We sell home appliances online under our own brand and want a robot vacuum cleaner that also wipes floors and finds its way with a spinning lidar. Returns and parcel damage decide whether we earn anything on it.

1. 60,000 a year, at a factory cost of about 75 euros each.
2. It must pass under furniture 110 mm high and between chair legs 400 mm apart (soft bristles may bend), and weigh at most 3.6 kg.
3. Suction 2,000 Pa. Brushed path at least 130 mm wide. In corners it must sweep at least 40 mm beyond its own body.
4. Two hours on one charge at the lowest suction, at a mean draw of 18 W.
5. At least 0.25 m/s on hard floors and short carpet, among hair and fine dust, and over door sills of 15 mm.
6. Room for 350 ml of dust and 100 ml of water.
7. It must notice furniture at a push of 5 N or less, from ahead or from the side. It must stop at stairs and when picked up.
8. It must fit our existing dock: 19 V on two sprung contacts, 98 mm apart and 60 mm above the floor, and a central emptying nozzle 45 mm wide, from 16 to 38 mm above the floor. Both meet the robot's rear.
9. Laser class 1 to IEC 60825-1. The battery must pass UN 38.3, so that we can post it.
10. It must work after drops of 0.8 m in its carton.
11. Keys and coins must not scratch the top, because we resell returned units.
12. Owners must be able to clear hair and change brushes, filter, cloth and battery with one cross-head screwdriver at most.

---

**What the brief asks of the machine**

At 3.2 kg the robot weighs 31 N. Rolling on carpet may take a fifth of that, 6 N. A sill takes as much as the tyres can grip. Two hours at 18 W is 36 Wh. The dock fixes the rear: contacts high, nozzle low, with the dust in its reach.

**Who gets the space**

Two driven wheels stand on the centre line, so the robot turns on the spot, with the lidar over that point. The dust bin fills the rear, where the nozzle reaches it directly. Battery, board and caster go in front.

| Choice | Alternative | Why it loses |
|---|---|---|
| Bin drawn out rearward, with dust and water side by side | Bin lifted out through the top | Needs a lid in the scratch-proof top |
| Wheels on sprung arms, 26 mm drop | Rigid wheels | The body clears the floor by 10 mm, so it lands on a 15 mm sill and the wheels hang free |
| Brushed motors, moulded spur gears | Brushless wheel motors | Dearer motors and drivers, against 75 euros |
| Four 18650 cells, 37 Wh | Eight cells | Twice the cell cost and 0.2 kg more, for time not asked for |
| Lidar fed by coil, read by light | Slip ring | 300 rpm for two hours a day is 13 million turns a year on its brushes |
| Floating roller housing | Fixed roller | Cannot follow both hard floor and carpet |

**Wheels that keep their grip**

Each wheel is 68 mm across, on an arm pivoted 70 mm ahead of its axle. Its spring (0.9 mm wire, 41 coils, 0.55 N/mm, 4 N initial tension) is stretched from 49 to 84.6 mm: 4 + 0.55 x 35.6 = 24 N. At 28.5 mm above the pivot it presses the wheel down with 24 x 28.5 / 70 = 10 N. With an empty bin the wheels carry up to 31 - 4.5 = 27 N, more than the 20 N of both springs, so the body should rest on its stops and keep its height. How much roller and mop take off that load is to be tested.

Three stages, 12:44, 12:48 and 12:48, give 58.7:1. A motor of 0.005 N m gives about 0.005 x 58.7 x 0.73 = 0.21 N m at the wheel. Carpet needs 3 N x 34 mm = 0.10 N m. With a friction of 0.7 the tyre slips at 0.32 N m, for which the motor must briefly give 7.5 mN m. At 84 rpm the robot runs at 0.30 m/s.

**Keeping the nose down**

With a full bin and tank behind the axle, the caster would carry nothing. Two steel blocks of 20 x 40 x 30 mm, 0.19 kg each, stand beside it. The estimate is then 4.5 N on the caster when empty and 2.5 N when full. The caster wheel snaps out with its pin, to be freed of hair.

**Sweeping and sucking**

The roller core is 150 mm long. Its bristles reach 1 mm past the floor, so the housing rides on them. The housing swings about a line 48 mm ahead, 2 mm down and 4.5 mm up, and a silicone bellows joins it to the wall of the bin's bay. The 8.7:1 gearing turns the roller at 1,000 rpm with 0.055 N m, or 2.6 N at the bristle tips.

The roller's idle bearing has no clip on its pin, for a clip would have to be prised off to clear the hair behind it. Housing and guard hold the bearing, and once the roller is out it slides off by hand. The end play is 0.1 + 0.2 mm at this bearing and 0.5 + 0.15 mm at the drive, 0.95 mm in all.

The fan's 0.01 N m at 18,000 rpm is 19 W at the shaft, from a 27 W motor. Air passes the roller, bin, filter and fan, and leaves by side grilles. One side brush, with a bought 0.04 N m gearmotor, feeds the roller. It can push with 0.5 N at its tips, 77 mm out.

**A bumper that feels both sides**

One half ring floats on a ledge of the chassis. Two springs press vees under it against fixed pegs, so it centres itself and yet can go back 4 mm and sideways 3 mm. Two switches face the wall at 29 degrees and close after (0.2 + 1.2) / cos 29 = 1.6 mm of a push from ahead. The springs then give 2 x 0.25 x (4 + 1.6) = 2.8 N, and the levers about 0.5 N.

**A lidar under 110 mm**

A belt at 6:1 lets the flat motor stand beside the head. The head runs on one 6804 bearing, and 0.003 N m at the head asks 0.5 mN m of the motor. The turret ends at 97 mm.

**Pieces at 60,000 a year**

This volume pays for moulds, so hooks, guides and bearing seats are moulded in. Walls get 0.6 degrees of draft, and hooks get windows through which the steel forms their barbs.

| Pieces | Material | Process |
|---|---|---|
| Chassis, shell, bumper, bin, mop plate, wheel carriers, roller housing | ABS | Injection moulding |
| Wheel cases and covers, axle gears, drive plug | PA6-GF30 | Injection moulding |
| Other gears, idle block | Acetal; first gear PA6 | Injection moulding |
| Roller pinion | Bronze | Sintering |
| Lidar base, turntable, hood, turret cover | PC-ABS | Injection moulding |
| Axles | Free-cutting steel | Turned, milled, ground |
| Pivot and idle pins, caster stem | Steel C10C | Cold heading |
| Tyres, roller blades | Natural rubber | Pressing |
| Seals, filter foam, cloth | Foam, felt | Die cutting |
| Charging contacts | Nickel-plated brass | Stamping |

Motors, fan, range finder, battery, pump, bushes, screws and the toughened glass top are bought.

Bare ABS and PC-ABS would scratch under door keys and coins, so the tops of shell, bumper, keys and turret cover are sprayed with a clear hard coat.

**Leads, assembly, service**

Leads rise to the main board's sockets under the deck. The lidar's leads have a loop, so the shell can be lifted and unplugged. Battery and bin meet sprung pins, so neither has a plug to pull.

Wheel modules, roller module, lidar and bin are built aside. The modules drop into the chassis from above, then the boards, bin and shell follow. Ten screws from below close the shell. Bumper, glass, battery, side brush and mop come last.

**Check against the brief**

| Need | Verdict |
|---|---|
| 1. Cost | Not costed; brushed motors, four cells, one side brush and one combined bin serve it, but pieces and assembly must be priced before release |
| 2. Size, mass | Met: 351 x 355 x 97 mm, 3.2 kg |
| 3. Suction | To be tested at the roller; the fan is rated at 2,000 Pa, which leaves nothing for losses in filter and ducts, so a stronger one may be needed |
| 3. Path, corners | Met: 145 mm of bristles, 49 mm beyond the body |
| 4. Two hours, 18 W | To be tested: 37.4 / 18 = 2.08 h with a new pack |
| 5. Speed | Met on hard floors: 0.30 m/s; carpet to be tested |
| 5. Sills, hair, dust | To be tested; the nose clears 21 mm, but the caster fork only 6 mm and the mop plate 2 mm, so these must ride up on their rounded and sloping edges; if they catch, the edges must be made flatter |
| 6. Dust | Met: 123 x 85 x 49 mm, less the filter well of 74 x 50 x 31, is 0.40 l |
| 6. Water | Met: 37 x 71 x 54 mm, less corner and wells, is 0.13 l |
| 7. Touch | From ahead met at the bumper, about 3.3 N; missed for edges 86 to 97 mm up, which the lidar's beam passes under and the fixed turret strikes: its cover must give way and work a switch at 5 N or less, for which room has to be found; from the side to be tested |
| 7. Stairs, lifting | To be tested; the front sensors look down 26 mm ahead of the caster wheel; none looks down behind, so the robot must back only over floor it has just crossed, or get a rear sensor |
| 8. Dock | Met: contacts 98 mm apart, each 32 x 6 mm at 59.5 mm; port 45 x 22 mm |
| 9. Laser, battery | To be tested; a class 1 module and a protected pack are specified |
| 10. Drops | Open: the battery cover must be strengthened or supported first (see below), then the robot tested in its carton, which isn't designed yet |
| 11. Scratches | Met on the glass, which is harder than keys and coins; missed on the plastic rim, keys and turret until their clear hard coat has stood a trial with door keys and coins, as must the turret's anodised aluminium cap; the coat adds to the factory cost |
| 12. Upkeep | Met for roller, its idle bearing, caster wheel, filter and mop by hand, side brush and battery by screwdriver; the roller's end play of 0.95 mm is to be tested |

I accept these weak spots:
- A round body leaves 73 mm to the point of a corner, so the last 24 mm stay unswept.
- Two hours hold only at low suction. With everything working at 3.4 A, the pack lasts about 45 minutes.
- The robot carries 0.37 kg of ballast, and the caster is still light with a full bin.
- No receiver looks rearward, so the robot finds the dock with its front, turns and backs on by lidar.

One weak spot I don't accept: the battery cover is a 2 mm plate held near its ends. In a 30 g shock the 0.2 kg pack presses on it with 59 N, about 46 MPa, which is near the strength of ABS. The cover must become thicker or be held along its long sides too, or the carton's tray must carry it on a foam pad. None of these is drawn yet.

The model that follows still has the fixed turret cover and the weak battery cover. I won't release it until both are dealt with and the hard coat has stood its trial, for the brief leaves none of them open.

design.py (build123d, millimetres) builds the pieces and their assembly, and ends with product, the parts list, where each made piece names the folder of its shop programs. Its other words: bodies: what moves as one, the first standing still; joins: how the copies of a body hold; joints: a tree, each at 0 in the pose drawn; after: joints that move first; stops: copies that meet at the end of a range; couples: gears, screws, belts and cables; followers: pushed along until they touch; rolls: how it runs on the floor; springs: their two ends; cables: drawn only; order: each copy with the way it comes from, and how far; show: about six seconds of the product at work; comes_out: pulls right out; along: threaded on before the wire is fixed; bends: pressed aside as the other moves; limbs: a latch, tab or flap that bends as part of its piece; yearly: how many are made in a year; spec: the ratings, loads, sizes and flows of such a product; drives: what moves each axis. Part 1 of 5:

FILE: design.py
"""Robot vacuum cleaner with a lidar turret. It faces -y; its left (hand = 1) is +x."""

from math import acos, atan2, copysign, cos, degrees, dist, hypot, pi, radians, sin, sqrt, tan

from build123d import *


HANDS = (1, -1)
DRAFT, LEAD_IN, SHUT_OFF = 0.6, 1.5, 3  # on all moulded walls; beyond the land of a seat; where steel shuts on steel
WALL, THIN = 2.4, 1.8  # shells; inner cases
PILOT, CLEAR, BOSS_D, HEAD_ROOM = 2.3, 3.2, 6, 6.6  # for 2.9 screws
SMALL_PILOT, SMALL_CLEAR, SMALL_BOSS_D, SMALL_HEAD_ROOM = 1.75, 2.5, 4.4, 4.6  # for 2.2 screws
HOOK_W, HOOK_T, BARB, HOOK_RAMP, HOOK_NOSE, HOOK_WINDOW, HOOK_PLAY = 6.8, 1.4, 0.8, 55, 2.6, 2.8, 0.1  # all snap hooks
MOTOR_WALL, BUSH_PRESS, SHORT_PIN = 1.5, 0.04, (3, 16)  # under a motor's screws; on a bush's diameter; a grooved pin
CHAMFER, CUP_DEPTH, CUP_PLAY = 0.4, 1.6, 0.2  # at the mouths of bores; of the cups that locate one moulding on the bosses of another

# Skin
BODY_R, LEAN = 175.4, 1.8  # the wall at the floor plate; it leans in toward the top
FLOOR_Z, PLATE_Z = 10, 12.5  # floor plate, underside and top
DECK_Z, DECK_TOP, RIM_Z, SEAM_Z = 73, 75.2, 79, 71
DECK_R, FRONT_Y, SHOULDER_Y = (168, 170), -1, 13  # deck and ledge are smaller under the bumper, as far as their shoulders
RIM_IN, RIM_OUT, BAND_R = 167.4, 171.9, 171
GLASS_R, GLASS_T, GLASS_HOLE_R = 162, 2.5, 41.2
TAPE, TAPE_R, TAPES, TAPE_MARK = (90, 14, 0.8), 108, 6, 0.2  # foam tape that bonds the glass; it stands proud of the marks that place it
SPLIT_Y = 15.5  # where the rear rim and wall start
BUMPER_Y, BUMPER_END_Y, BUMPER_Z, BUMPER_SEAM_Z, BUMPER_TRAVEL, BUMPER_SWAY = -3, 6, 24, 75, 4, 3
LIP_R, LIP_Z, STRIP_R, STRIP_T, PANE_FLANGE = 165.5, 75.9, 164.5, 3, (6, 3.6)
WINDOW_W, WINDOW_H, WINDOW_Z, PANE_T = 76, 15, 52, 1.5
TURRET_R, TURRET_Z, CAP_R, CAP_T, FOOT_R, FOOT_IN, SLIT = 38, 97, 35.7, 0.8, 40.6, 38.6, (81, 91.3)
TURRET_POSTS = (270, 30, 150)
KEY_Y, KEY_W, KEY_L, KEY_GAP, KEY_Z = -114.5, 24.5, 69.5, 0.5, 78.5
RADIO_LIGHT, GUIDE = (0, -63), (4, 3)  # the spot that lights up under the glass, and the section of its light guide
LATCH_W, LATCH_Z, LATCH_TRAVEL, POCKET_W = 28, 47, 3, 23
PORT_W, PORT = 45, (16, 38)
CONTACT_L, CONTACT_W, CONTACT_T, CONTACT_Z, CONTACT_ANGLE, CONTACT_R = 32, 6, 0.5, 59.5, 16.4, 174.3
GRILLE_Y, GRILLE_Z, GRILLE_SLOT = (56, 75, 94), range(27, 60, 5), (16, 2.4)

# Chassis
RAMP_R, LEDGE_R, LEDGE_Z, LEDGE_TOP = (152, 161.5), (169.5, 171.8), 24.6, 26.8
SEAT_Z, TOWER_Z = 28, 60  # modules stand on the first, the top shell on the second
TOWERS = [(hand * x, y) for x, y in ((63, -146.5), (128, -93), (92, -76), (155, 32), (113, 121)) for hand in HANDS]
PILOT_TOWERS = TOWERS[4:6]  # their cups locate the top shell
BAY_X, BAY_LEFT_X, BAY_Y, BAY_WING_Y, BAY_WALL, BAY_LEDGE, BAY_TOP = 101.7, 65.7, 63.2, 122.3, 2.7, 8.7, 70.8
BATTERY, BATTERY_Y, BATTERY_ROOM, ROOF_Z = (135, 38, 19), -62.5, (144, 39.2), 34
HATCH, HATCH_T, HATCH_SCREWS, HATCH_SEAT_Z = (170, 44), 2, [(79, -70), (-79, -70)], 14.6
PACK_X, PACK_POLES, PACK_BLOCK = 64.5, [3.4 * k for k in range(-3, 4)], (5, 25)  # the spring connector over the battery
PACK_KEY = (3.5, 5, 10)  # a tongue at the contact end; turned round, the pack lands on a rib
WEIGHT, WEIGHT_AT, WEIGHT_Z, WEIGHT_THREAD = (20, 40, 30), (38.5, -120), 16, (4, 10)  # steel blocks that keep the caster down under a full tank and bin
CLIFF, CLIFF_Z, CLIFF_EAR, CLIFF_SEAT_Z = (20, 9), 21, 13.8, SEAT_Z
CLIFFS = [(38.5, -151.5, 14), (-38.5, -151.5, 166), (152.4, -30, 90), (-152.4, -30, 90)]  # x, y, the way of its ear
WALL_SENSOR, WALL_PEG, WALL_SENSOR_Z, WALL_WINDOW = (-152, -56), (-3.5, 9), 42, (-42, 47, 20, 12)
SPEAKER_AT, SPEAKER_D, SPEAKER_SEAT_Z = (-139, 66), 28, 13.5
BUMPER_SCREWS, BUMPER_SCREW_R, LUG_D, LUG_TOP, BUMPER_BOSS_TOP = (17, 45, 84), 169.2, 6.6, 27.2, 37
BUMPER_SPRING_X, BUMPER_SPRING_Z, BUMPER_SPRING_Y = 20.5, 38, -171
BUMPER_PEG, BUMPER_PEG_D, VEE, END_TRAVEL = (84, -145.3), 4, 40, 5.5  # the springs hold two vees of the strip on these pegs; struck at one side, the bumper turns about the far peg
BUMPER_RESTS, REST_R, REST_W = (270, 336, 204), 165, 5  # tabs on which the bumper lies on the ledge
BUMPER_SWITCH_ANGLE, BUMPER_SWITCH_Z, BUMPER_SWITCH_GAP = 29, 39.5, 0.2  # the switches face the wall, so that a push from ahead or from the side works them
SWITCH_T, SWITCH_PITCH, SWITCH_HOLE, SWITCH_HINGE, SWITCH_TABS = 6.4, 9.5, 2.35, (-6, 6.8), (-4, 4)
LEVER_L, LEVER_R, LEVER_SLOPE, LIFT_PRESS = 13, 1, 32, 3  # the detector switch closes after 1.2 of its 6.9 travel; a dropped wheel presses it 3
WIRE_FORKS = [((66, -42.6), 90, 11, ROOF_Z, 61.6), ((-98.2, 20), 90, 2.6, PLATE_Z, 52.2), *[((hand * 104.5, -86.6), 0, 7.6, PLATE_Z, 64.3) for hand in HANDS]]  # place, way, gap, foot, bed

# Coil springs: wire, outer diameter, active coils, free length, fitted length
# The wheel spring is drawn between its horn and its pin; its hooks go round both, and so stretch it further
WHEEL_SPRING, BUMPER_SPRING, LATCH_SPRING = (0.9, 7.5, 41, 49, 78), (0.5, 7, 9, 28, 24), (0.4, 5, 5, 11, 7)

# Gears: module, pinion's teeth, wheel's teeth
WHEEL_STAGES = ((0.5, 12, 44), (0.6, 12, 48), (0.8, 12, 48))
ROLLER_STAGES = ((0.8, 12, 22), (0.8, 12, 22), (0.8, 12, 31))
SHIFT, BACKLASH, PRESSURE_ANGLE, GEAR_BORE = 0.3, 0.16, 20, 2.1
GEAR_PIN, PIN_FLOOR, PIN_END, PIN_HOLE = (2, 16), 0.8, 17, 2.02  # each pin is shut in between blind holes of case and cover

# Wheel module. The arm's own x points rearward, y up and z outward, from the axle on the case's inner face.
WHEEL_D, WHEEL_W, RIM_D, RIM_KEYS, LUGS, LUG_H, TYRE_STRETCH = 68, 18, 58, 6, 20, 2, 0.025
AXLE_Z, CASE_X, CASE_DEPTH, COVER_T, ARM_DROP = WHEEL_D / 2, 125, 14, 2, 21.8
PIVOT, PIVOT_PIN, WHEEL_MOTOR_AT, SECOND_GEAR_ANGLE = (-70, 0), (3.97, 46.6), (-50, 2), 165.5
HEEL, HEEL_R, PEG, PEG_R, SPRING_EYE, HORN_T = (-70, -11), 2.5, (-65, 23.5), 2, (-62, 28.5), 3
CASE_SCREWS = [(-63.8, 0), (-40, 17.5), (21, 13), (-20, -19.5)]
AXLE_D, AXLE_TIP_D, AXLE_FLAT, AXLE_CHAMFER, ROTOR_FLAT = 4.97, 2.97, 1.65, 0.3, 0.5
CLIP_D, TIP_CLIP_D, CLIP_T, CLIP_GROOVE = 3.2, 2.3, 0.6, 0.7  # DIN 6799 sizes 3.2 and 2.3
AXLE_END, HUB_SEAT, GEAR_SEAT, AXLE_TIP = -18.5, (-16, -4.2), (2.8, 9.6), 14.4
AXLE_BUSH_Z, COVER_BUSH_Z = GEAR_SEAT[0] - 5.15, GEAR_SEAT[1] + 0.8
CARRIER_X, CARRIER_Y, CARRIER_TOP, CARRIER_WALL = (104.3, 144.5), (-76.6, 37), 71.5, 2
CARRIER_EARS, EAR_T, MOTOR_NOTCH, NOTCH_TOP = [(116, -84), (152.5, 2), (132, 44.5)], 2.5, (-64.5, -35.5), 57
LIFT_SWITCH_X, SPRING_SLOT = 114.8, (8.6, -70, 20)  # the spring is hooked on last, through a slot in the roof

# Caster
CASTER_Y, CASTER_R, CASTER_TOP, CASTER_TRAIL, CASTER_WHEEL = -131, 22, 26, 6, (20, 14)
STEM_D, STEM_Z, STEM_CLIP_Z, STEM_TOP, STEM_HEAD, CASTER_PIN = 4, 22, 37.2, 39.5, (7, 1.4), (3, 22)
CASTER_HUB, CASTER_NECK = 15.6, 2.55  # the wheel pulls out with its pin, through two narrow necks, to be freed of hair
CASTER_SLIT, CASTER_SLIT_Z = 1, 16  # the front lip of each neck is a sprung finger; the rear one takes the knocks

# Roller module. Its pieces are drawn about the roller's axis.
ROLLER_Y, ROLLER_R, CORE_L, CORE_D, CORE_BORE, GROOVE_R, GROOVE_W, CHEVRON = 20, 20, 150, 23, 15.6, 9, 2.2, 4
BRISTLE_R, BLADE_R, ROLLER_TURN = 21, 20.5, 45  # bristles and blades reach past the floor, and bend on it
ARCH_R, ARCH_X, ARCH_WALL, ARCH_BOTTOM, NOTCH_R, CHORD_Z = 21.5, 79.5, 2.1, -15, 9.8, 16.5  # a notch at the drive end; the idle end is open under a chord
GEARBOX_X, GEARBOX_DEPTH, ROLLER_MOTOR_AT, MOTOR_DISH, THIRD_GEAR_ANGLE = 82, 16, (-35, 18), 1.9, 125
GEARBOX_EARS, GEARBOX_SCREWS = [(-37, 0), (26.5, 0)], [(-50, 24.5), (6, 18), (-21.5, 1.8)]
ROLLER_LEVELS, ROLLER_GEAR_W, SOCKET_BUSH, SOCKET_D = (3, 7.3, 11.6), 4, (12, 16, 8), 11.8
SQUARE, SQUARE_PLAY, SQUARE_DEPTH, ROLLER_SWING = 7, 0.3, 7, 2  # the roller is tipped by this angle, and then drawn out of its socket
IDLE_PIN_D, IDLE_BUSH, IDLE_PLATE, IDLE_FACE, PLUG_DEPTH = 3.97, (4, 8, 4), (2.5, 3.8), 7.5, 9  # plate and face are measured from the core's end
TRUNNION_Y, TRUNNION_D, SADDLE_X, CAP_SCREW, CAP_PEG, FLOAT, STOP_X, REST_Y = -48, 4.4, 69.5, 5.4, 4.5, (-2.4, 5.4), 75, -34  # the roller floats from 2 below the floor to 4.5 above it
THROAT_X, THROAT, SPOUT_Y, GUARD_CATCH_Y = 30, (6.5, 19.5), 26.5, 26.5
GUARD_HOOK_X, GUARD_KEY, GUARD_WINDOW, SKID = (60, 46), (20, 26), 15.5, 30  # front and rear hooks differ, and a key takes one way round only; edges that meet a step slope
ROLLER_OPENING = (-94, 100.8, -12, 52)
INLET_SEAL, INLET_SEAT_Y = (7.5, 11.5, 5), 62.6  # its inner and outer edge beyond the throat, and its thickness
BOOT_WALL, BOOT_FOLD, BOOT_CUFF, BOOT_NECK, BOOT_LIP = 0.6, (1, 4.9), 3, 6, (0.7, 1.3)  # root and crest of a fold, and the neck, beyond the throat; lip and flange beyond the neck

# Side brush
BRUSH_AT, BRUSH_R, BRUSH_ANGLE, BRUSH_ARMS, BRUSH_ARM_R, BRUSH_ARM_Z = (-103, -108), 78, 218, 3, 28, 6
TUFT_D, TUFT_DEPTH, TUFT_POINT, TUFT_FAN, TUFT_SLANT, TUFT_Z = 2.4, 7, 0.7, 13, 12, 5.2
BRUSH_MOTOR_AT, BRUSH_EARS = (-80, -103), [(-95.8, -85.6), (-87.2, -125.6)]
BRUSH_SQUARE, BRUSH_SEAT_Z = 4, 7.5

# Fan
FAN_AT, FAN_R, FAN_Z, FAN_EYE, FAN_EAR_R, FAN_EARS, FAN_OUTLET_X = (101, 86), 31, (22, 48), 26, 36, (10, 135, 222), 40
DUCT_X, DUCT_Y, DUCT_Z, DUCT_END_R, DUCT_EAR, DUCT_SEAL_T = 67.7, (68, 118), (50, 70.8), 17, 27, 4
SILENCER, SILENCER_R, SILENCER_ANGLE = (44, 40, 6), 164, 24

# Lidar
LIDAR_Z, LIDAR_T, LIDAR_SHAFT, LIDAR_MOTOR_AT, LIDAR_EARS = 55, 2, 8, (-35, -35), [(x, y) for x in (52, -52) for y in (33, -33)]
BEARING, BEARING_Z, BELT_Z, BELT_D, PULLEYS = (20, 32, 7), 58.5, 60.5, 1.5, (10, 60)  # bearing 6804
TABLE_Z, TABLE_T, HOOD_R, HOOD_TOP, BEAM_Z, CODE_R, CODE_TEETH = 66.5, 2, 30.5, 92.6, 86, 23, 15
HOOD_SCREWS, RANGER_SCREWS, OPTICS = [(21, 11), (-21, 11)], [(13, -18.5), (-13, -18.5)], [(13, 7), (-12, 9)]
WELL_R, WELL_Z, WELL_HOLE_R, TURRET_FLANGE_R, TURRET_SCREW_R = 52, 70.5, 33.5, 51, 46

# Bin
BIN_Z, BIN_RIM, BIN_TOP, BIN_PLAY, BIN_WALL, BIN_TRAVEL = 12.6, 68.6, 70.6, 0.7, 2, 115
BIN_X, BIN_LEFT_X, BIN_Y, BIN_WING_Y = BAY_X - BIN_PLAY, BAY_LEFT_X - BIN_PLAY, BAY_Y + 1.9, BAY_WING_Y + BIN_PLAY
TANK_X, TANK_Y, GALLERY_R, GALLERY_Y, PARTITION, BIN_LEAD_IN = -60, 138, 161, 152, 1.6, (2.4, 3.6)
WELD_RIDGE = (0.8, 0.4)  # width and height of the energy director under the top, drawn before the horn melts it down
DOOR_T, DOOR_PLAY, DOOR_SEAL, DOOR_SIDES, SHELF_Z, SHELF_W = 2.2, 0.3, (3, 4), (5.6, 3), (17.3, 19.1), 4.4  # the dust door; its seal and shelf keep clear of hinge and catch
DOOR_RIM, DOOR_RIM_PLAY, DOOR_LEAD_IN = (1.4, 8), 0.8, 0.6  # wall and height of the door's rim, and its play in the shelf
DOOR_HINGE, DOOR_PIN, DOOR_BOND, KNUCKLES, DOOR_SWING = (-56.5, 14.8), (2, 85.5), 0.1, ((68.1, 81), (135, 148)), 132  # the pin is bonded into the tub
DOOR_CATCH, DOOR_CATCH_Z, CATCH_BEND = (62.7, 105), 26, 6
FLAP, FLAP_Z, FLAP_BOND, FLAP_SWING = (67, 22, 0.8), 23, 4, 55  # over the inlet; the suction lifts it
FILTER_X, FILTER_Y, FILTER_CORNER, FILTER_Z, FILTER_LAYERS = (-10, 60), (76, 122), 7, 39.5, (1.5, 3, 9)  # grid, foam, pleats
FILTER_PITCH, OUTLET_Y, OUTLET_Z = (6.4, 13.6), (81, 115), (53, 66.8)
LID_DEPTH, LID_LAND, LID_GROOVE, LID_CORD = 5, 1, 1.15, 2  # the lid is a plug with a sponge O-ring
FINGER_DEPTH = 9
FILL_AT, FILL_D, PLUG_D, VENT_AT, VENT_D = (-80, 106), 14, 22, (-88, 125), 0.6
PLUG_TAB, PLUG_BEAD = (10, 19), 0.2  # the plug peels out by a tab over a finger well
PUMP_AT, PUMP_D, PUMP_L, NOZZLE_AT, HOSE_X, HOSE_D, GROMMET = (76, 135), 16, 34, (61, 155.5), -67, 3, 6
LINK_X, LINK_W, LINK_Z, LINK_PIN_Z, LINK_POLES, LINK_DEPTH = 90, 16, 60, 63, (-5.4, -1.8, 1.8, 5.4), 4.5  # the spring connector between bin and chassis
LATCH_Y, LATCH_FLANGE_Y, LATCH_SPRING_Y, LATCH_PLAY, CATCH_PLAY = 160, (168, 169.8), 165, 0.12, 0.3
CONTACT_LEG, CONTACT_TAB = 4.2, 3
MOP_Y, MOP_Z, MOP_T, MOP_CATCH_Z, MOP_NOSE = 70, 4, 2, 19, (56.5, 2)  # a sloping nose shields the cloth's edge
MOP_HOOKS = [((hand * x, y), 90 - 90 * hand) for x, y in ((124, 108), (121, 80)) for hand in HANDS]
CLOTH_T, CLING, CLING_RECESS, CLINGS = 5, (50, 16, 0.6), 0.8, [(66, 85, 0), (-66, 85, 0), (60, 132, 0), (-60, 132, 0), (0, 163, 0)]  # the cloth is squeezed to 4 on the floor; hook-and-loop tapes hold it
GUTTER_Y, GUTTER_X, GUTTER_W = (140, 122, 100), 66, 3  # the water divides twice, and has the same way to each of four holes

# Boards
BOARD_X, BOARD_Y, BOARD_Z, BOARD_T, BOARD_CORNER = 62, (-140, -54), 52, 1.6, 3
BOARD_SCREWS = [(hand * x, y) for x, y in ((55, -60), (55, -112), (16, -122)) for hand in HANDS]
FRONT_BOARD_X, FRONT_BOARD_Y, FRONT_BOARD_Z, FRONT_BOARD_SCREWS, FRONT_SOCKET = 27, (-164, -142), 46, [(12, -148), (-12, -148)], (0, -145.5)
SHROUD_Y, SHROUD_Z, FIN_END_Y, FIN_X = -166.4, (57, 58.5), -155.4, (5, 16, 19)  # fins part lamps
RADIO_LAMP, KEY_LAMPS = (11.3, RADIO_LIGHT[1]), [(7, KEY_Y + way * 20) for way in HANDS]
KEY_STEM, KEY_PLAY, KEY_BASE_Z, KEY_SCREW_Z, KEY_EAR = 20, 0.3, 66, 63.9, (12, 44)
KEY_WEB, KEY_ROOT, KEY_TILT = (20, 4, 1), 37.5, 1.65  # the hinge: width, length and thickness; its middle; its turn
TACT_H, TACT_TRAVEL = 9.5, 0.25
SOCKETS = {  # on the main board: x, y, turn
    "battery": (57, -74.5, 90), "left wheel": (57.5, -92.8, 90), "left lift": (57.5, -104, 90), "left side cliff": (57.5, -122, 90), "left bumper": (57.5, -132, 90),
    "left front cliff": (45, -135.5, 0), "front board": (24, -135.5, 0), "wall": (-33, -135.5, 0), "right front cliff": (-45, -135.5, 0), "right bumper": (-57.5, -132, 90),
    "right side cliff": (-57.5, -122, 90), "side brush": (-57, -101, 90), "right wheel": (-57.5, -88, 90), "right lift": (-57.5, -74, 90), "speaker": (-44, -58.5, 0),
    "lidar motor": (-33, -58.5, 0), "lidar link": (-21, -58.5, 0), "roller": (17, -58.5, 0), "fan": (29, -58.5, 0), "bin": (42, -58.5, 0)}


def polar(r, angle, about=(0, 0)):
    return about[0] + r * cos(radians(angle)), about[1] + r * sin(radians(angle))


def heading(a, b):
    return degrees(atan2(b[1] - a[1], b[0] - a[0]))


def swung(point, about, angle):
    return polar(dist(point, about), heading(about, point) + angle, about)


def wall_r(z):
    """The outer wall's radius at a height."""
    return BODY_R - (z - PLATE_Z) * tan(radians(LEAN))


def slope(height):
    """What the draft takes off over a height."""
    return height * tan(radians(DRAFT))


def centres(stage):
    return stage[0] * (stage[1] + stage[2]) / 2


def ratio(stage):
    return stage[2] / stage[1]


def gear_train(stages, motor, last_angle, side):
    """Places and turns of the four shafts, from the motor to the output, which stands at the origin with a tooth along x."""
    second = polar(centres(stages[2]), last_angle)
    a, b, span = centres(stages[1]), centres(stages[0]), dist(second, motor)
    first = polar(a, heading(second, motor) + side * degrees(acos((a * a + span * span - b * b) / (2 * a * span))), second)
    places, turns = [motor, first, second, (0, 0)], [0]
    for k in (2, 1, 0):
        way = heading(places[k + 1], places[k])
        turns.insert(0, way + 180 + 180 / stages[k][1] + (way - turns[0]) * ratio(stages[k]))
    return places, turns


WHEEL_SHAFTS, WHEEL_TURNS = gear_train(WHEEL_STAGES, WHEEL_MOTOR_AT, SECOND_GEAR_ANGLE, 1)
ROLLER_SHAFTS, ROLLER_TURNS = gear_train(ROLLER_STAGES, ROLLER_MOTOR_AT, THIRD_GEAR_ANGLE, -1)
WHEEL_MOTOR_TURN, ROLLER_MOTOR_TURN = heading(*WHEEL_SHAFTS[:2]) + 90, heading(*ROLLER_SHAFTS[:2]) + 90
WHEEL_MOTOR_SCREWS = [polar(r, WHEEL_MOTOR_TURN, WHEEL_MOTOR_AT) for r in (8.5, -8.5)]  # 370 motor face
ROLLER_MOTOR_SCREWS = [polar(r, ROLLER_MOTOR_TURN, ROLLER_MOTOR_AT) for r in (8, -8)]  # 385 motor face
LIDAR_MOTOR_TURN = heading(LIDAR_MOTOR_AT, (0, 0))
LIDAR_MOTOR_SCREWS = [polar(r, LIDAR_MOTOR_TURN + 90, LIDAR_MOTOR_AT) for r in (8.5, -8.5)]  # 300 motor face
CASE_CIRCLES = [(0, 0, 22.6), (*WHEEL_SHAFTS[2], 17.6), (*WHEEL_MOTOR_AT, 14.4), (*PIVOT, 5), (*WHEEL_SHAFTS[1], 14.2)]
GEARBOX_CIRCLES = [(0, 0, 15.3), (*ROLLER_SHAFTS[2], 12.4), (*ROLLER_SHAFTS[1], 12.4), (*ROLLER_MOTOR_AT, 14)]
PEG_DROPPED = swung(PEG, PIVOT, -ARM_DROP)
LEVER_TIP = polar(LEVER_L, LEVER_SLOPE, SWITCH_HINGE)
LIFT_SWITCH = (LIFT_SWITCH_X, PEG_DROPPED[0] + PEG_R + LEVER_TIP[1] + LEVER_R - LIFT_PRESS, AXLE_Z + PEG_DROPPED[1] + 1)
BUMPER_SWITCH_R = sqrt((wall_r(BUMPER_SWITCH_Z + 2) - WALL - BUMPER_SWITCH_GAP - LEVER_R) ** 2 - LEVER_TIP[0] ** 2) - LEVER_TIP[1]
# Switches: the middle between their holes, the way their levers face, and the side of the levers' tips
LIFT_SWITCHES = [((hand * LIFT_SWITCH[0], *LIFT_SWITCH[1:]), 270, hand) for hand in HANDS]
BUMPER_SWITCHES = [((*polar(BUMPER_SWITCH_R, way, (0, BUMPER_Y)), BUMPER_SWITCH_Z), way, hand) for hand in HANDS for way in [270 + hand * BUMPER_SWITCH_ANGLE]]
BUMPER_PEGS, WEIGHTS = [[(hand * x, y) for hand in HANDS] for x, y in (BUMPER_PEG, WEIGHT_AT)]
GLASS_Z = DECK_TOP - TAPE_MARK + TAPE[2]
WHEEL_SPRING_X = CASE_X + CASE_DEPTH - HORN_T / 2
SPRING_PIN_AT, SPRING_PIN_X = (SPRING_EYE[0] + WHEEL_SPRING[4] + SHORT_PIN[0] / 2, AXLE_Z + SPRING_EYE[1]), CARRIER_X[1] + 1.6 - SHORT_PIN[1]
ROLLER_RAISED = swung((ROLLER_Y, ROLLER_R), (ROLLER_Y + TRUNNION_Y, ROLLER_R), FLOAT[1])
REST_Z = ROLLER_R - 3 + (REST_Y + 1.2 - TRUNNION_Y) * tan(radians(FLOAT[0]))
BUMPER_BOSSES = [polar(BUMPER_SCREW_R, 270 + hand * a, (0, BUMPER_Y)) for a in BUMPER_SCREWS for hand in HANDS]
CLIFF_SCREWS = [polar(CLIFF_EAR, turn, (x, y)) for x, y, turn in CLIFFS]
FAN_SCREWS = [polar(FAN_EAR_R, a, FAN_AT) for a in FAN_EARS]
TURRET_SCREWS = [polar(TURRET_SCREW_R, a) for a in TURRET_POSTS]
SADDLE_SCREWS = [(hand * SADDLE_X, ROLLER_Y + TRUNNION_Y - CAP_SCREW) for hand in HANDS]
SADDLE_TOP = ROLLER_R + TRUNNION_D / 2 + 0.2
CARRIER_SCREWS = [(hand * x, y) for hand in HANDS for x, y in CARRIER_EARS]
KEY_SCREWS = [(hand * KEY_EAR[0], KEY_Y + way * KEY_EAR[1]) for way in HANDS for hand in HANDS]
BOARD_TOP, KEY_BAR_TOP, PACK_TOP = BOARD_Z + BOARD_T, KEY_BASE_Z + KEY_WEB[2], FLOOR_Z + HATCH_T + BATTERY[2]
TUNNEL_TOP, WELD_Z, DOOR_PIN_Y = PORT[1] + BIN_WALL, BIN_RIM - WELD_RIDGE[1], BIN_Y + slope(BIN_TOP - DOOR_HINGE[1])


# ---------------------------------------------------------------- outlines and features


def outline(*points):
    with BuildSketch() as sketch:
        with BuildLine():
            Polyline(*points, close=True)
        make_face()
    face = sketch.face()
    return face if face.normal_at().Z > 0 else -face


def rectangle(x0, x1, y0, y1, radius=0):
    with BuildSketch() as sketch:
        with Locations(((x0 + x1) / 2, (y0 + y1) / 2)):
            RectangleRounded(abs(x1 - x0), abs(y1 - y0), radius) if radius else Rectangle(abs(x1 - x0), abs(y1 - y0))
    return sketch.face()


def slot(length, width, at=(0, 0), turn=0):
    with BuildSketch() as sketch:
        with Locations(at):
            SlotOverall(length, width, rotation=turn)
    return sketch.face()


def hull(*circles, grow=0):
    """The outline that a band takes round circles (x, y, r), given counterclockwise."""
    circles = [((x, y), r + grow) for x, y, r in circles]
    pairs = list(zip(circles, circles[1:] + circles[:1]))
    normals = [heading(a, b) - degrees(acos((ra - rb) / dist(a, b))) for (a, ra), (b, rb) in pairs]
    with BuildSketch() as sketch:
        with BuildLine():
            for k, ((a, ra), (b, rb)) in enumerate(pairs):
                start, end = normals[k - 1], normals[k]
                ThreePointArc(polar(ra, start, a), polar(ra, start + (end - start) % 360 / 2, a), polar(ra, end, a))
                Line(polar(ra, end, a), polar(rb, end, b))
        make_face()
    return sketch.face()


def flatted(d, flat, sides=(1,)):
    """A round section with a flat toward +x, or one on each of the given sides."""
    with BuildSketch() as sketch:
        Circle(d / 2)
        with Locations(*[(side * (flat + d / 2), 0) for side in sides]):
            Rectangle(d, d, mode=Mode.SUBTRACT)
    return sketch.face()


def octagon(across):
    return outline(*[polar(across / 2 / cos(pi / 8), 22.5 + 45 * k) for k in range(8)])


def teeth(module, count, shift):
    """Involute teeth, one of them along +x; each flank is an arc through three points of the involute."""
    pitch, pressure = module * count / 2, radians(PRESSURE_ANGLE)
    base, tip, root = pitch * cos(pressure), pitch + module * (1 + shift), pitch - module * (1.25 - shift)
    thick = (pi / 2 + 2 * shift * tan(pressure) - BACKLASH / 2) / count + tan(pressure) - pressure
    foot = max(base, root)
    flank = [(r, degrees(thick - tan(acos(base / r)) + acos(base / r))) for r in (foot, 0.55 * foot + 0.45 * tip, tip)]
    edges = []
    for k in range(count):
        a, after = 360 * k / count, 360 * (k + 1) / count
        rise, fall = [polar(r, a - half) for r, half in flank], [polar(r, a + half) for r, half in flank[::-1]]
        gap = [polar(root, a + flank[0][1]), polar(root, after - flank[0][1])]
        edges += [Edge.make_three_point_arc(*rise), Edge.make_line(rise[-1], fall[0]), Edge.make_three_point_arc(*fall), Edge.make_line(*gap)]
        if foot > root:
            edges += [Edge.make_line(fall[-1], gap[0]), Edge.make_line(gap[1], polar(foot, after - flank[0][1]))]
    return Face(Wire(edges))


def pinion_teeth(stage):
    return teeth(stage[0], stage[1], SHIFT)


def wheel_teeth(stage):
    return teeth(stage[0], stage[2], -SHIFT)


def prism(face, z0, z1):
    return Solid.extrude(face.moved(Pos(0, 0, z0)), (0, 0, z1 - z0))


def tapered(face, z0, z1, angle=DRAFT):
    """An extrusion with draft: the outline stands at z0 and narrows toward z1."""
    body = prism(face, z0, z1)
    sides = [f for f in body.faces() if abs(f.normal_at().Z) < 0.5]
    return body.draft(sides, Plane((0, 0, z0), z_dir=(0, 0, z1 - z0)), angle)


def block(x0, x1, y0, y1, z0, z1):
    return prism(rectangle(x0, x1, y0, y1), z0, z1)


def rib(x0, x1, y0, y1, z0, z1, radius=0):
    return tapered(rectangle(x0, x1, y0, y1, radius), z0, z1)


def rod(at, d, z0, z1):
    return Solid.make_cylinder(d / 2, abs(z1 - z0), Plane((*at, min(z0, z1))))


def post(at, d, z0, z1, angle=DRAFT):
    """A boss or core pin, d across at z0, narrowing toward z1."""
    return Solid.make_cone(d / 2, d / 2 - abs(z1 - z0) * tan(radians(angle)), abs(z1 - z0), Plane((*at, z0), z_dir=(0, 0, z1 - z0)))


def cross(at, across, z0, z1):
    return tapered(slot(across, 1.4, at), z0, z1) + tapered(slot(across, 1.4, at, 90), z0, z1)


def seat(d, root, mouth, angle=LEAD_IN, land=2.8):
    """A moulded seat about z: a straight land at its root, and draft from there to its mouth."""
    end = root + (land if mouth > root else -land)
    return rod((0, 0), d, root, end) + post((0, 0), d, end, mouth, angle)


def turned(*profile, at=(0, 0), start=0, arc=360):
    """A profile of (r, z) points, revolved about z."""
    section = outline(*profile).moved(Plane.XZ.location).moved(Rot(0, 0, start))
    return Solid.revolve(section, arc, Axis.Z).moved(Pos(*at, 0))


def lead_in(at, d, z, inward):
    """The chamfer at the mouth of a bore that runs up (1) or down (-1) from z."""
    return post(at, d + 2 * CHAMFER, z, z + inward * (CHAMFER + 0.1), 45)


def cup_room(at, d, floor, inward, toward=None):
    """The hollow of a cup that takes a boss; one that points toward its fellow is oblong."""
    face = slot(d + CUP_PLAY + 0.8, d + CUP_PLAY, at, heading(at, toward)) if toward else Face(Wire.make_circle((d + CUP_PLAY) / 2)).moved(Pos(*at))
    mouth = floor - inward * CUP_DEPTH
    return prism(face, floor, mouth) + tapered(face, mouth + inward * CHAMFER, mouth, -45)


def along_x(solid):
    """Lays a feature drawn along z along +x; its outline then reads (y, z)."""
    return solid.moved(Plane.YZ.location)


def along_y(solid):
    """Lays a feature drawn along z along +y; its outline then reads (x, z)."""
    return solid.mirror(Plane.XY).moved(Plane.XZ.location)


def barb(catch, ramp):
    """Foot and tip of the ramp by which a hook holds; a sloping one lets go under a firm pull."""
    return [(x, catch + x / tan(radians(ramp))) for x in (-HOOK_PLAY, BARB - HOOK_PLAY)]


def hook_flanks(low, catch):
    """A hook widens from its nose to its root, and its window with it."""
    return tapered(rectangle(-5, 5, -HOOK_W / 2, HOOK_W / 2), catch + HOOK_NOSE, low, -SHUT_OFF)


def hook(at, turn, root, catch, ramp=HOOK_RAMP):
    """An upright snap hook; its barb points along turn, over an edge that lies at 'at'."""
    foot, tip = barb(catch, ramp)
    lean, nose = slope(foot[1] - root), catch + HOOK_NOSE
    side = outline((-HOOK_PLAY - lean, root), foot, tip, (tip[0], tip[1] + 0.3), (-0.4, nose), (-HOOK_T, nose), (-HOOK_T - lean - 0.3, root))
    arm = along_y(prism(side, -HOOK_W, HOOK_W)) & hook_flanks(root, catch)
    return arm.moved(Pos(*at, 0) * Rot(0, 0, turn))


def hook_window(at, turn, far, catch, ramp=HOOK_RAMP):
    """The window through the plate under a hook: the steel that forms its barb."""
    foot, tip = barb(catch, ramp)
    side = outline((-HOOK_PLAY - slope(foot[1] - far), far), (HOOK_WINDOW, far), (BARB + 0.6, tip[1]), tip, foot)
    blade = along_y(prism(side, -HOOK_W, HOOK_W)) & hook_flanks(far, catch)
    return blade.moved(Pos(*at, 0) * Rot(0, 0, turn))


def cut(*solids):
    add(solids, mode=Mode.SUBTRACT)


def handed(make):
    """The right-hand twin of a left-hand piece."""
    with BuildPart() as twin:
        add(make())
        mirror(about=Plane.YZ, mode=Mode.REPLACE)
    return twin.part


# ---------------------------------------------------------------- chassis and skin


def underside(lift=0, lean=DRAFT, reach=260):
    """All that lies under the chassis: flat at the rear, rising to the bumper's ledge in front."""
    flat = block(-reach, reach, -reach, reach, -40, FLOOR_Z + lift)
    ramp = turned((RAMP_R[0] - lift / 2, 0), (RAMP_R[0] - lift / 2, FLOOR_Z + lift), (RAMP_R[1] - lift / 2, LEDGE_Z + lift), (2 * reach, LEDGE_Z + lift), (2 * reach, 0))
    pockets = [post(at, 23 + 2 * lift, 0, LEDGE_Z + lift) for at in BUMPER_PEGS]  # room for the vees of the bumper strip
    return flat + (ramp & tapered(rectangle(-reach, reach, -reach, SPLIT_Y + 0.5 + lift), 0, 40, lean)) + pockets


def floor_top(at):
    """The height of the floor plate, ramp or ledge round a boss."""
    rise = (hypot(*at) + 2.5 - RAMP_R[0]) / (RAMP_R[1] - RAMP_R[0]) if at[1] < SPLIT_Y else 0
    return PLATE_Z + (LEDGE_TOP - PLATE_Z) * min(max(rise, 0), 1)


def bay_opening():
    x, left, y, wing = BAY_X - BAY_LEDGE, BAY_LEFT_X - BAY_LEDGE, BAY_Y + BAY_LEDGE, BAY_WING_Y + BAY_LEDGE
    return outline((-x, y), (left, y), (left, wing), (x, wing), (x, 190), (-x, 190))


def wheel_well(hand, grow=0):
    (x0, x1), (y0, y1) = CARRIER_X, CARRIER_Y
    return rectangle(hand * (x0 - grow), hand * (x1 + grow), y0 - grow, y1 + grow, 1.5 + grow)


def cliff_pocket(place, grow):
    x, y, turn = place
    return rectangle(-CLIFF[0] / 2 - grow, CLIFF[0] / 2 + grow, -CLIFF[1] / 2 - grow, CLIFF[1] / 2 + grow, 1 + grow).moved(Pos(x, y) * Rot(0, 0, turn))


def battery_pocket(size, grow=0):
    return rectangle(-size[0] / 2 - grow, size[0] / 2 + grow, BATTERY_Y - size[1] / 2 - grow, BATTERY_Y + size[1] / 2 + grow, 2 + grow)


def pack_block(grow=0):
    return rectangle(-PACK_BLOCK[0] / 2 - grow, PACK_BLOCK[0] / 2 + grow, -PACK_BLOCK[1] / 2 - grow, PACK_BLOCK[1] / 2 + grow)


def bay_window(reach=BAY_Y + 2):
    """The way through the bay's front wall, and the seat of the boot's flange and of the seal."""
    return [along_y(prism(throat(grow).moved(Pos(0, ROLLER_R)), y, reach)) for grow, y in ((BOOT_NECK, BAY_Y - 4), (INLET_SEAL[1] + 0.3, INLET_SEAT_Y))]


def wire_fork(at, way, gap, foot, bed):
    """A notched blade that carries a loom."""
    top = bed + 8.5
    return (rib(-1.3, 1.3, -gap / 2 - 2.4, gap / 2 + 2.4, foot - 1, top) - rib(-3, 3, -gap / 2, gap / 2, top, bed)).moved(Pos(*at, 0) * Rot(0, 0, way))


def switch_place(at, way, tip):
    """A switch lies level; its lever faces along way, with the tip toward +x (1) or -x (-1)."""
    return Plane((*at[:2], at[2] + tip * SWITCH_T / 2), x_dir=(*polar(tip, way + 90), 0), z_dir=(0, 0, -tip)).location


def on_switch(switch, x, y):
    return tuple((switch_place(*switch) * Pos(x, y, SWITCH_T / 2)).position)


def switch_pegs(switch):
    """The places of a switch's peg and of its screw."""
    return [on_switch(switch, way * SWITCH_PITCH / 2, 0)[:2] for way in HANDS]


def lug_notch(at, back, sway):
    """The room that a lug of the bumper strip takes in the ledge as the bumper goes back and aside."""
    (x, y), r = at, LUG_D / 2
    return prism(rectangle(x - r - sway, x + r + sway, y - r - 8, y + r + back, r), LEDGE_Z, LEDGE_TOP)

def make_chassis():
    base, roof = FLOOR_Z + 1, ROOF_Z - 2
    caster, pivot_y = (0, CASTER_Y), ROLLER_Y + TRUNNION_Y
    cradle_y, cradle_x = BUMPER_SPRING_Y + BUMPER_SPRING[4], BUMPER_SPRING[1] / 2 + 0.1
    switch_z = BUMPER_SWITCH_Z - SWITCH_T / 2
    with BuildPart() as chassis:
        # Floor plate, with the ramp and the ledge that carries the bumper
        add(turned((0, FLOOR_Z), (BODY_R - 1, FLOOR_Z), (BODY_R, base), (BODY_R, PLATE_Z), (0, PLATE_Z)))
        add(post((0, FRONT_Y), 2 * LEDGE_R[0] + 0.3, base, LEDGE_TOP) & rib(-200, 200, -200, SPLIT_Y + 3, base, 40))
        add(post((0, 0), 2 * LEDGE_R[1] + 0.3, base, LEDGE_TOP) & rib(-200, 200, SHOULDER_Y, SPLIT_Y + 3, base, 40))
        cut(turned((0, PLATE_Z), (RAMP_R[0] - 1.3, PLATE_Z), (RAMP_R[1] - 1.3, LEDGE_TOP), (0, LEDGE_TOP)))
        for hand in HANDS:
            add(rib(hand * 164.4, hand * 167, -9, SPLIT_Y + 2, LEDGE_Z + 1, DECK_Z - 1))  # closes the gap at the bumper's end
            add(tapered(wheel_well(hand, CARRIER_WALL), base, SEAT_Z))
        add([tapered(cliff_pocket(place, 2.1), base, CLIFF_SEAT_Z) for place in CLIFFS])
        add([post(at, 27.4, base, LEDGE_TOP) & rod((0, 0), 2 * RAMP_R[1], 0, 40) for at in BUMPER_PEGS])
        # Bin bay
        x, left, y, wing, w = BAY_X, BAY_LEFT_X, BAY_Y, BAY_WING_Y, BAY_WALL
        add(tapered(outline((-x - w, y - w), (left + w, y - w), (left + w, wing - w), (x + w, wing - w), (x + w, 135), (x, 135), (x, wing), (left, wing), (left, y), (-x, y), (-x, 135), (-x - w, 135)), base, BAY_TOP))
        curb = BIN_X - slope(BIN_TOP - base) + 0.1
        add(tapered(outline((-x - 1, y - 1), (-curb, y - 1), (-curb, 125), (-x - 1, 134)), base, 17))  # holds the bin against the duct's seal
        cut(*bay_window(), rib(60, 75, DUCT_Y[0] - 0.8, DUCT_Y[1] + 0.8, 80, DUCT_Z[0] - 0.5))
        cut(rib(LINK_X - LINK_W / 2 - 0.25, LINK_X + LINK_W / 2 + 0.25, wing - 5, wing + 2, BAY_TOP, LINK_Z))
        # Wells for battery and caster
        add([tapered(battery_pocket(BATTERY_ROOM, 2.3), base, ROOF_Z), tapered(battery_pocket(HATCH, 2.2), base, FLOOR_Z + HATCH_T + WALL)])
        add([post(at, 13.6, base, HATCH_SEAT_Z + WALL) for at in HATCH_SCREWS] + [post(at, BOSS_D, base, 25) for at in HATCH_SCREWS])
        add([post(caster, 2 * (CASTER_R + 1 + WALL), base, ROOF_Z), post(caster, 9, roof, STEM_CLIP_Z - 0.2)])
        # Towers and posts
        add([post(at, 11.4, base, TOWER_Z + (CUP_DEPTH if at in PILOT_TOWERS else 0)) for at in TOWERS])
        cut(cup_room(PILOT_TOWERS[0], BOSS_D, TOWER_Z, -1), cup_room(PILOT_TOWERS[1], BOSS_D, TOWER_Z, -1, PILOT_TOWERS[0]))
        seats = [(at, SEAT_Z) for at in CARRIER_SCREWS + FAN_SCREWS + BRUSH_EARS] + [(at, SADDLE_TOP) for at in SADDLE_SCREWS]
        add([post(at, BOSS_D + 0.2, base, top) for at, top in seats])
        add([post(at, 9.4, base, 40) for at in BOARD_SCREWS[2:4]])
        add([post(at, BOSS_D + 0.3, roof + 1, BOARD_Z) for at in BOARD_SCREWS] + [post((0, -79), 4, roof + 1, BOARD_Z)])
        add([post(at, BOSS_D + 0.2, roof + 1, FRONT_BOARD_Z) for at in FRONT_BOARD_SCREWS])
        add([post(at, SMALL_BOSS_D + 0.4, base, CLIFF_SEAT_Z) for at in CLIFF_SCREWS] + [post(WALL_SENSOR, SMALL_BOSS_D + 0.2, LEDGE_Z, WALL_SENSOR_Z)])
        with Locations(WALL_SENSOR):
            add(post(WALL_PEG, 4, LEDGE_Z, WALL_SENSOR_Z) + rod(WALL_PEG, 2, WALL_SENSOR_Z, WALL_SENSOR_Z + 2))
        add([post(SPEAKER_AT, SPEAKER_D + 4, base, SPEAKER_SEAT_Z + 2.5)] + [wire_fork(*fork) for fork in WIRE_FORKS])
        fork_x, fork_y = WIRE_FORKS[1][0]
        add(rib(1 - CARRIER_X[0], fork_x, fork_y - 1, fork_y + 1, base, SEAT_Z - 1))  # webs that fork to the wheel well
        add([rib(0, 2.2, -6, 6, PLATE_Z, MOP_CATCH_Z).moved(Pos(*at, 0) * Rot(0, 0, turn)) for at, turn in MOP_HOOKS])  # ledges for the mop's hooks
        for hand in HANDS:
            # Saddle and rest of the roller housing
            saddle, peg_y = (hand * (SADDLE_X - 1.2), hand * (SADDLE_X + 1.2)), pivot_y - CAP_SCREW - CAP_PEG
            add([rib(*saddle, peg_y - 4, pivot_y + 5.5, base, SADDLE_TOP), rod((hand * SADDLE_X, peg_y), 2, SADDLE_TOP, SADDLE_TOP + 1.8)])
            cut(rib(hand * (SADDLE_X - 2), hand * (SADDLE_X + 2), pivot_y - TRUNNION_D / 2 - 0.15, pivot_y + TRUNNION_D / 2 + 0.15, SADDLE_TOP, ROLLER_R - TRUNNION_D / 2 - 0.05))
            add(rib(hand * (ARCH_X - 5), hand * (GEARBOX_X - 0.3), ROLLER_Y + REST_Y - 1.2, ROLLER_Y + REST_Y + 1.2, base, REST_Z))
            # Cradle of a bumper spring
            x = hand * BUMPER_SPRING_X
            add([rib(x + way * (cradle_x - 0.1), x + way * (cradle_x + 2.1), cradle_y - 7, cradle_y + 2.2, base, BUMPER_SPRING_Z + 4) for way in HANDS])
            add([rib(x - cradle_x - 1, x + cradle_x + 1, cradle_y - 0.2, cradle_y + 2.2, base, BUMPER_SPRING_Z + 4), rib(x - 0.9, x + 0.9, cradle_y - 7, cradle_y + 1, base, BUMPER_SPRING_Z - cradle_x)])
        # Posts of the bumper switches, and seats of the counterweights
        for pegs in map(switch_pegs, BUMPER_SWITCHES):
            add([post(at, 5, base, switch_z) for at in pegs] + [tapered(hull(*[(*at, 1) for at in pegs]), base, switch_z)])
            add(post(pegs[0], SWITCH_HOLE - 0.1, switch_z, switch_z + 3))
            cut(post(pegs[1], SMALL_PILOT, switch_z, switch_z - 8))
        for x, y in WEIGHTS:
            add([post((x, y), 13.4, base, WEIGHT_Z)] + [rib(x - WEIGHT[0] / 2 - 1, x + WEIGHT[0] / 2 + 1, y + way * 14, y + way * 16, base, WEIGHT_Z) for way in HANDS])
            add([rib(x + side * (WEIGHT[0] / 2 + 0.2), x + side * (WEIGHT[0] / 2 + 2), y + way * 12, y + way * 18, base, WEIGHT_Z + 5) for side in HANDS for way in HANDS])
        # Ribs of the floor
        add([rib(-60, 60, -17, -15, base, 22), rib(-44, 44, -99.6, -97.6, base, 20)] + [rib(x - 1, x + 1, -39, -16, base, 20) for x in (-50, -17, 17, 50)])
        cut(underside())
        add([post(at, BUMPER_PEG_D + 0.04, LEDGE_Z, BUMPER_Z - STRIP_T + 0.3) for at in BUMPER_PEGS])
        # Openings
        cut(prism(bay_opening(), 0, PLATE_Z + 0.05), prism(rectangle(*ROLLER_OPENING, 2), 0, PLATE_Z + 0.05), post(BRUSH_AT, 21.2, LEDGE_TOP, 0))
        for hand in HANDS:
            cut(tapered(wheel_well(hand), SEAT_Z, 0), rib(hand * 100, hand * 106, MOTOR_NOTCH[0] - 1.5, MOTOR_NOTCH[1] + 1.5, SEAT_Z + 1, PLATE_Z))
        cut(*[tapered(cliff_pocket(place, 0.3), CLIFF_SEAT_Z, 0) for place in CLIFFS])
        cut(tapered(battery_pocket(BATTERY_ROOM, 0.2), FLOOR_Z, roof), prism(battery_pocket(HATCH, 0.2), 0, FLOOR_Z + HATCH_T), prism(pack_block(0.1).moved(Pos(PACK_X, BATTERY_Y)), roof, ROOF_Z))
        add([rib(hand * (BATTERY[0] / 2 + 0.5), hand * (BATTERY_ROOM[0] / 2 + 1), y - 0.8, y + 0.8, roof + 1, 16)
             for hand, y in ((1, BATTERY_Y - 9), (1, BATTERY_Y + 9), (-1, BATTERY_Y - 9), (-1, BATTERY_Y), (-1, BATTERY_Y + 9))])
        cut(*[post(at, 10, FLOOR_Z, HATCH_SEAT_Z) for at in HATCH_SCREWS], *[post(at, PILOT, HATCH_SEAT_Z, 23.4) for at in HATCH_SCREWS])
        cut(post(caster, 2 * (CASTER_R + 1), FLOOR_Z, roof) - post(caster, 9, roof, CASTER_TOP + 2), rod(caster, STEM_D + 0.15, 0, 40))
        cut(*[post(at, HEAD_ROOM + 1, FLOOR_Z, TOWER_Z - 2) for at in TOWERS], *[rod(at, CLEAR, 0, TOWER_Z) for at in TOWERS])
        cut(*[post(at, 5.2, FLOOR_Z, 38) for at in BOARD_SCREWS[2:4]])
        cut(*[post(at, 9, FLOOR_Z, WEIGHT_Z - WALL) for at in WEIGHTS], *[rod(at, WEIGHT_THREAD[0] + 0.5, 0, WEIGHT_Z) for at in WEIGHTS])
        cut(*[post(at, PILOT, top, floor_top(at)) for at, top in seats], *[post(at, PILOT, FRONT_BOARD_Z, ROOF_Z) for at in FRONT_BOARD_SCREWS])
        cut(*[post(at, PILOT, BOARD_Z, 40 if at in BOARD_SCREWS[2:4] else ROOF_Z) for at in BOARD_SCREWS])
        cut(*[post(at, SMALL_PILOT, CLIFF_SEAT_Z, FLOOR_Z) for at in CLIFF_SCREWS[:2]])  # the front pair stands high on the ramp, and its pilots go through
        cut(*[post(at, SMALL_PILOT, CLIFF_SEAT_Z, floor_top(at)) for at in CLIFF_SCREWS[2:]], post(WALL_SENSOR, SMALL_PILOT, WALL_SENSOR_Z, LEDGE_TOP))
        cut(rod(SPEAKER_AT, SPEAKER_D + 0.3, SPEAKER_SEAT_Z, 20), rod(SPEAKER_AT, SPEAKER_D - 4, PLATE_Z, 20))
        with Locations((*SPEAKER_AT, PLATE_Z)):
            with HexLocations(2.4, 4, 3):
                Hole(1.4)  # sound holes
        cut(*[block(-3, 0, -HOOK_W / 2 - 0.8, HOOK_W / 2 + 0.8, 0, PLATE_Z).moved(Pos(*at, 0) * Rot(0, 0, turn)) for at, turn in MOP_HOOKS])
        # Notches for the lugs of the bumper strip; the first pair stops a square hit, the last a hit from the side
        cut(*[lug_notch(at, back, BUMPER_SWAY) for at, back in zip(BUMPER_BOSSES, (BUMPER_TRAVEL,) * 2 + (END_TRAVEL,) * 4)])
    return chassis.part


def make_battery_cover():
    with BuildPart() as cover:
        extrude(battery_pocket(HATCH).moved(Pos(0, 0, FLOOR_Z)), HATCH_T)
        add([post(at, 9.6, FLOOR_Z + 1, HATCH_SEAT_Z) for at in HATCH_SCREWS])
        cut(*[rod(at, HEAD_ROOM - 0.4, FLOOR_Z, HATCH_SEAT_Z - 2) for at in HATCH_SCREWS], *[rod(at, CLEAR, 0, 20) for at in HATCH_SCREWS])
    return cover.part


def make_battery_pad():
    with BuildPart() as pad:
        with BuildSketch():
            RectangleRounded(110, 28, 3)
        extrude(amount=1.5)
    return pad.part


def make_counterweight():
    d, depth = WEIGHT_THREAD
    with BuildPart() as weight:
        extrude(rectangle(-WEIGHT[0] / 2, WEIGHT[0] / 2, -WEIGHT[1] / 2, WEIGHT[1] / 2), WEIGHT[2])
        cut(rod((0, 0), d, 0, depth), turned((0, depth), (1.65, depth), (1.65, depth + 2), (0, depth + 3)))
    return weight.part


def wall_cone(depth, z0, z1, at=(0, 0)):
    """All that lies deeper than depth under the leaning wall."""
    return turned((0, z0), (wall_r(z0) - depth, z0), (wall_r(z1) - depth, z1), (0, z1), at=at)


def side_sector(hand):
    """Where a side wall stands, between bumper and bin."""
    return rib(hand * BAY_X, hand * 220, SPLIT_Y, 220, SEAM_Z, PLATE_Z + 0.1)


def guide_section(grow=0):
    (x, y), (width, depth) = RADIO_LIGHT, GUIDE
    return rectangle(x - width / 2 - grow, x + width / 2 + grow, y - depth / 2 - grow, y + depth / 2 + grow)


def make_top_shell():
    band, well_floor = wall_r(SEAM_Z) - 0.35, WELL_Z - 2
    with BuildPart() as shell:
        # Deck, rear rim and the two side walls
        add([rod((0, FRONT_Y), 2 * DECK_R[0], DECK_Z, DECK_TOP), rod((0, 0), 2 * DECK_R[1], DECK_Z, DECK_TOP) & block(-200, 200, SHOULDER_Y, 200, 0, 90)])
        rim = turned((166.6, DECK_Z), (166.8, DECK_TOP), (RIM_IN, RIM_Z), (RIM_OUT, RIM_Z), (band - 0.15, 76.5), (band, SEAM_Z), (BAND_R, SEAM_Z), (BAND_R - 0.05, DECK_Z))
        add(rim & rib(-200, 200, SPLIT_Y, 200, SEAM_Z, 90))
        cut(turned((169, DECK_Z), (169.2, 77), (170.7, 77), (BAND_R - 0.05, DECK_Z), start=6.2, arc=167.6))
        add([(wall_cone(0, 0, SEAM_Z) - wall_cone(WALL, 0, SEAM_Z)) & side_sector(hand) for hand in HANDS])
        with BuildSketch(Plane.YZ):
            with Locations(*[(y, z) for y in GRILLE_Y for z in GRILLE_Z]):
                Rectangle(*GRILLE_SLOT)
        extrude(amount=200, both=True, mode=Mode.SUBTRACT)  # exhaust grilles
        # Ribs, rails over the bin, and the well that takes the turret
        add([block(x - 0.7, x + 0.7, 58, 140, SEAM_Z, DECK_Z) for x in (-90, -55, -20, 20, 55)] + [block(-101, 101, y - 0.7, y + 0.7, SEAM_Z, DECK_Z) for y in (58, -62)])
        add([block(x - 0.7, x + 0.7, -140, -62, SEAM_Z, DECK_Z) for x in (-70, -35, 35, 70)] + [block(x - 0.7, x + 0.7, -62, 58, SEAM_Z, DECK_Z) for x in (-100, -75, 75, 100)])
        add([post((0, 0), 2 * (WELL_R + 2.2), DECK_Z, well_floor)] + [post(at, BOSS_D, well_floor, 61) for at in TURRET_SCREWS])
        cut(post((0, 0), 2 * WELL_R, DECK_TOP, WELL_Z), rod((0, 0), 2 * WELL_HOLE_R, 60, 80), *[post(at, PILOT, WELL_Z, 62.4) for at in TURRET_SCREWS])
        # Stops for the rising roller housing; bosses for chassis, lidar and keys
        y, z = ROLLER_RAISED
        add([rib(hand * STOP_X - 1.2, hand * STOP_X + 1.2, y - 5, y + 5, DECK_Z, z + ARCH_R + ARCH_WALL) for hand in HANDS])
        bosses = [(at, TOWER_Z) for at in TOWERS] + [(at, LIDAR_Z + LIDAR_T) for at in LIDAR_EARS]
        add([post(at, BOSS_D + 0.3, DECK_Z, end) for at, end in bosses] + [post(at, SMALL_BOSS_D + 0.2, DECK_Z, KEY_BAR_TOP) for at in KEY_SCREWS])
        cut(*[post(at, PILOT, end, DECK_Z) for at, end in bosses], *[post(at, SMALL_PILOT, KEY_BAR_TOP, DECK_Z + 1) for at in KEY_SCREWS])
        extrude(slot(KEY_L + 1, KEY_W + 1, (0, KEY_Y), 90), RIM_Z, mode=Mode.SUBTRACT)
        cut(rod(RADIO_LIGHT, 12, SEAM_Z, DECK_Z), prism(guide_section(0.1), DECK_Z, DECK_TOP))
        with BuildSketch(Plane.XY.offset(DECK_TOP)):
            with PolarLocations(TAPE_R, TAPES):
                RectangleRounded(TAPE[0] + 1, TAPE[1] + 1, 2)
        extrude(amount=-TAPE_MARK, mode=Mode.SUBTRACT)
    return shell.part


def make_light_guide():
    """From the lamp on the main board up through the deck, to a clear spot in the glass."""
    half, lamp, foot, shoulder = GUIDE[0] / 2, RADIO_LAMP[0], BOARD_TOP + 2, DECK_Z - 1.5
    with BuildPart() as guide:
        with BuildSketch(Plane.XZ):
            add(outline((lamp - 1.5, foot), (lamp + 1.5, foot), (lamp + 1.5, foot + 4), (half, shoulder - 1), (half, shoulder), (5, shoulder), (5, DECK_Z), (half, DECK_Z), (half, DECK_TOP),
                        (-half, DECK_TOP), (-half, DECK_Z), (-5, DECK_Z), (-5, shoulder), (-half, shoulder), (-half, shoulder - 2), (lamp - 1.5, foot + 2.6)))
        extrude(amount=GUIDE[1] / 2, both=True)
    return guide.part


def make_glass_tape():
    with BuildPart() as tape:
        with BuildSketch():
            RectangleRounded(*TAPE[:2], 2)
        extrude(amount=TAPE[2])
    return tape.part


def make_glass_top():
    with BuildPart() as glass:
        with BuildSketch():
            Circle(GLASS_R)
        extrude(amount=GLASS_T)
        fillet(glass.edges().sort_by(Axis.Z)[-1], 1.2)
        Hole(GLASS_HOLE_R)
        extrude(slot(KEY_L + 1.4, KEY_W + 1.4, (0, KEY_Y), 90), GLASS_T, mode=Mode.SUBTRACT)
    return glass.part


def front_sector():
    return rib(-200, 200, -200, BUMPER_END_Y + 0.5, BUMPER_Z - STRIP_T, 90)


def window_opening():
    return along_y(prism(slot(WINDOW_W, WINDOW_H, (0, WINDOW_Z)), -200, -166))


def sensor_opening():
    y, z, length, width = WALL_WINDOW
    return along_x(prism(slot(length, width, (y, z)), -200, -160))


def pane_outline(grow_x, grow_z):
    return along_y(prism(slot(WINDOW_W + grow_x, WINDOW_H + grow_z, (0, WINDOW_Z)), -190, -150))


def half_ring(*profile):
    """A section of the bumper, revolved from end to end."""
    return turned(*profile, at=(0, BUMPER_Y), start=170, arc=200) & front_sector()


def window_ring(inner, outer):
    """What lies between two depths under the bumper's face."""
    low, high = WINDOW_Z - WINDOW_H, WINDOW_Z + WINDOW_H
    return turned((wall_r(low) - inner, low), (wall_r(low) - outer, low), (wall_r(high) - outer, high), (wall_r(high) - inner, high), at=(0, BUMPER_Y), start=240, arc=60)


def bumper_rest(way):
    """A tab that lies on the chassis' ledge, so that lip and strip run free."""
    return block(REST_R, wall_r(LEDGE_TOP) - 1.5, -REST_W / 2, REST_W / 2, LEDGE_TOP + 0.05, LEDGE_TOP + 2).moved(Pos(0, BUMPER_Y) * Rot(0, 0, way))


def vee_window(at, grow=0):
    """All places of a chassis peg in the strip: the vee centres the bumper, and lets it go back and aside."""
    (x, y), r, flank = at, BUMPER_PEG_D / 2, BUMPER_SWAY * tan(radians(VEE))
    corners = ((0, 0), (-BUMPER_SWAY, -flank), (-BUMPER_SWAY, -BUMPER_TRAVEL - 0.6), (BUMPER_SWAY, -BUMPER_TRAVEL - 0.6), (BUMPER_SWAY, -flank))
    return hull(*[(x + a, y + b, r) for a, b in corners], grow=grow)
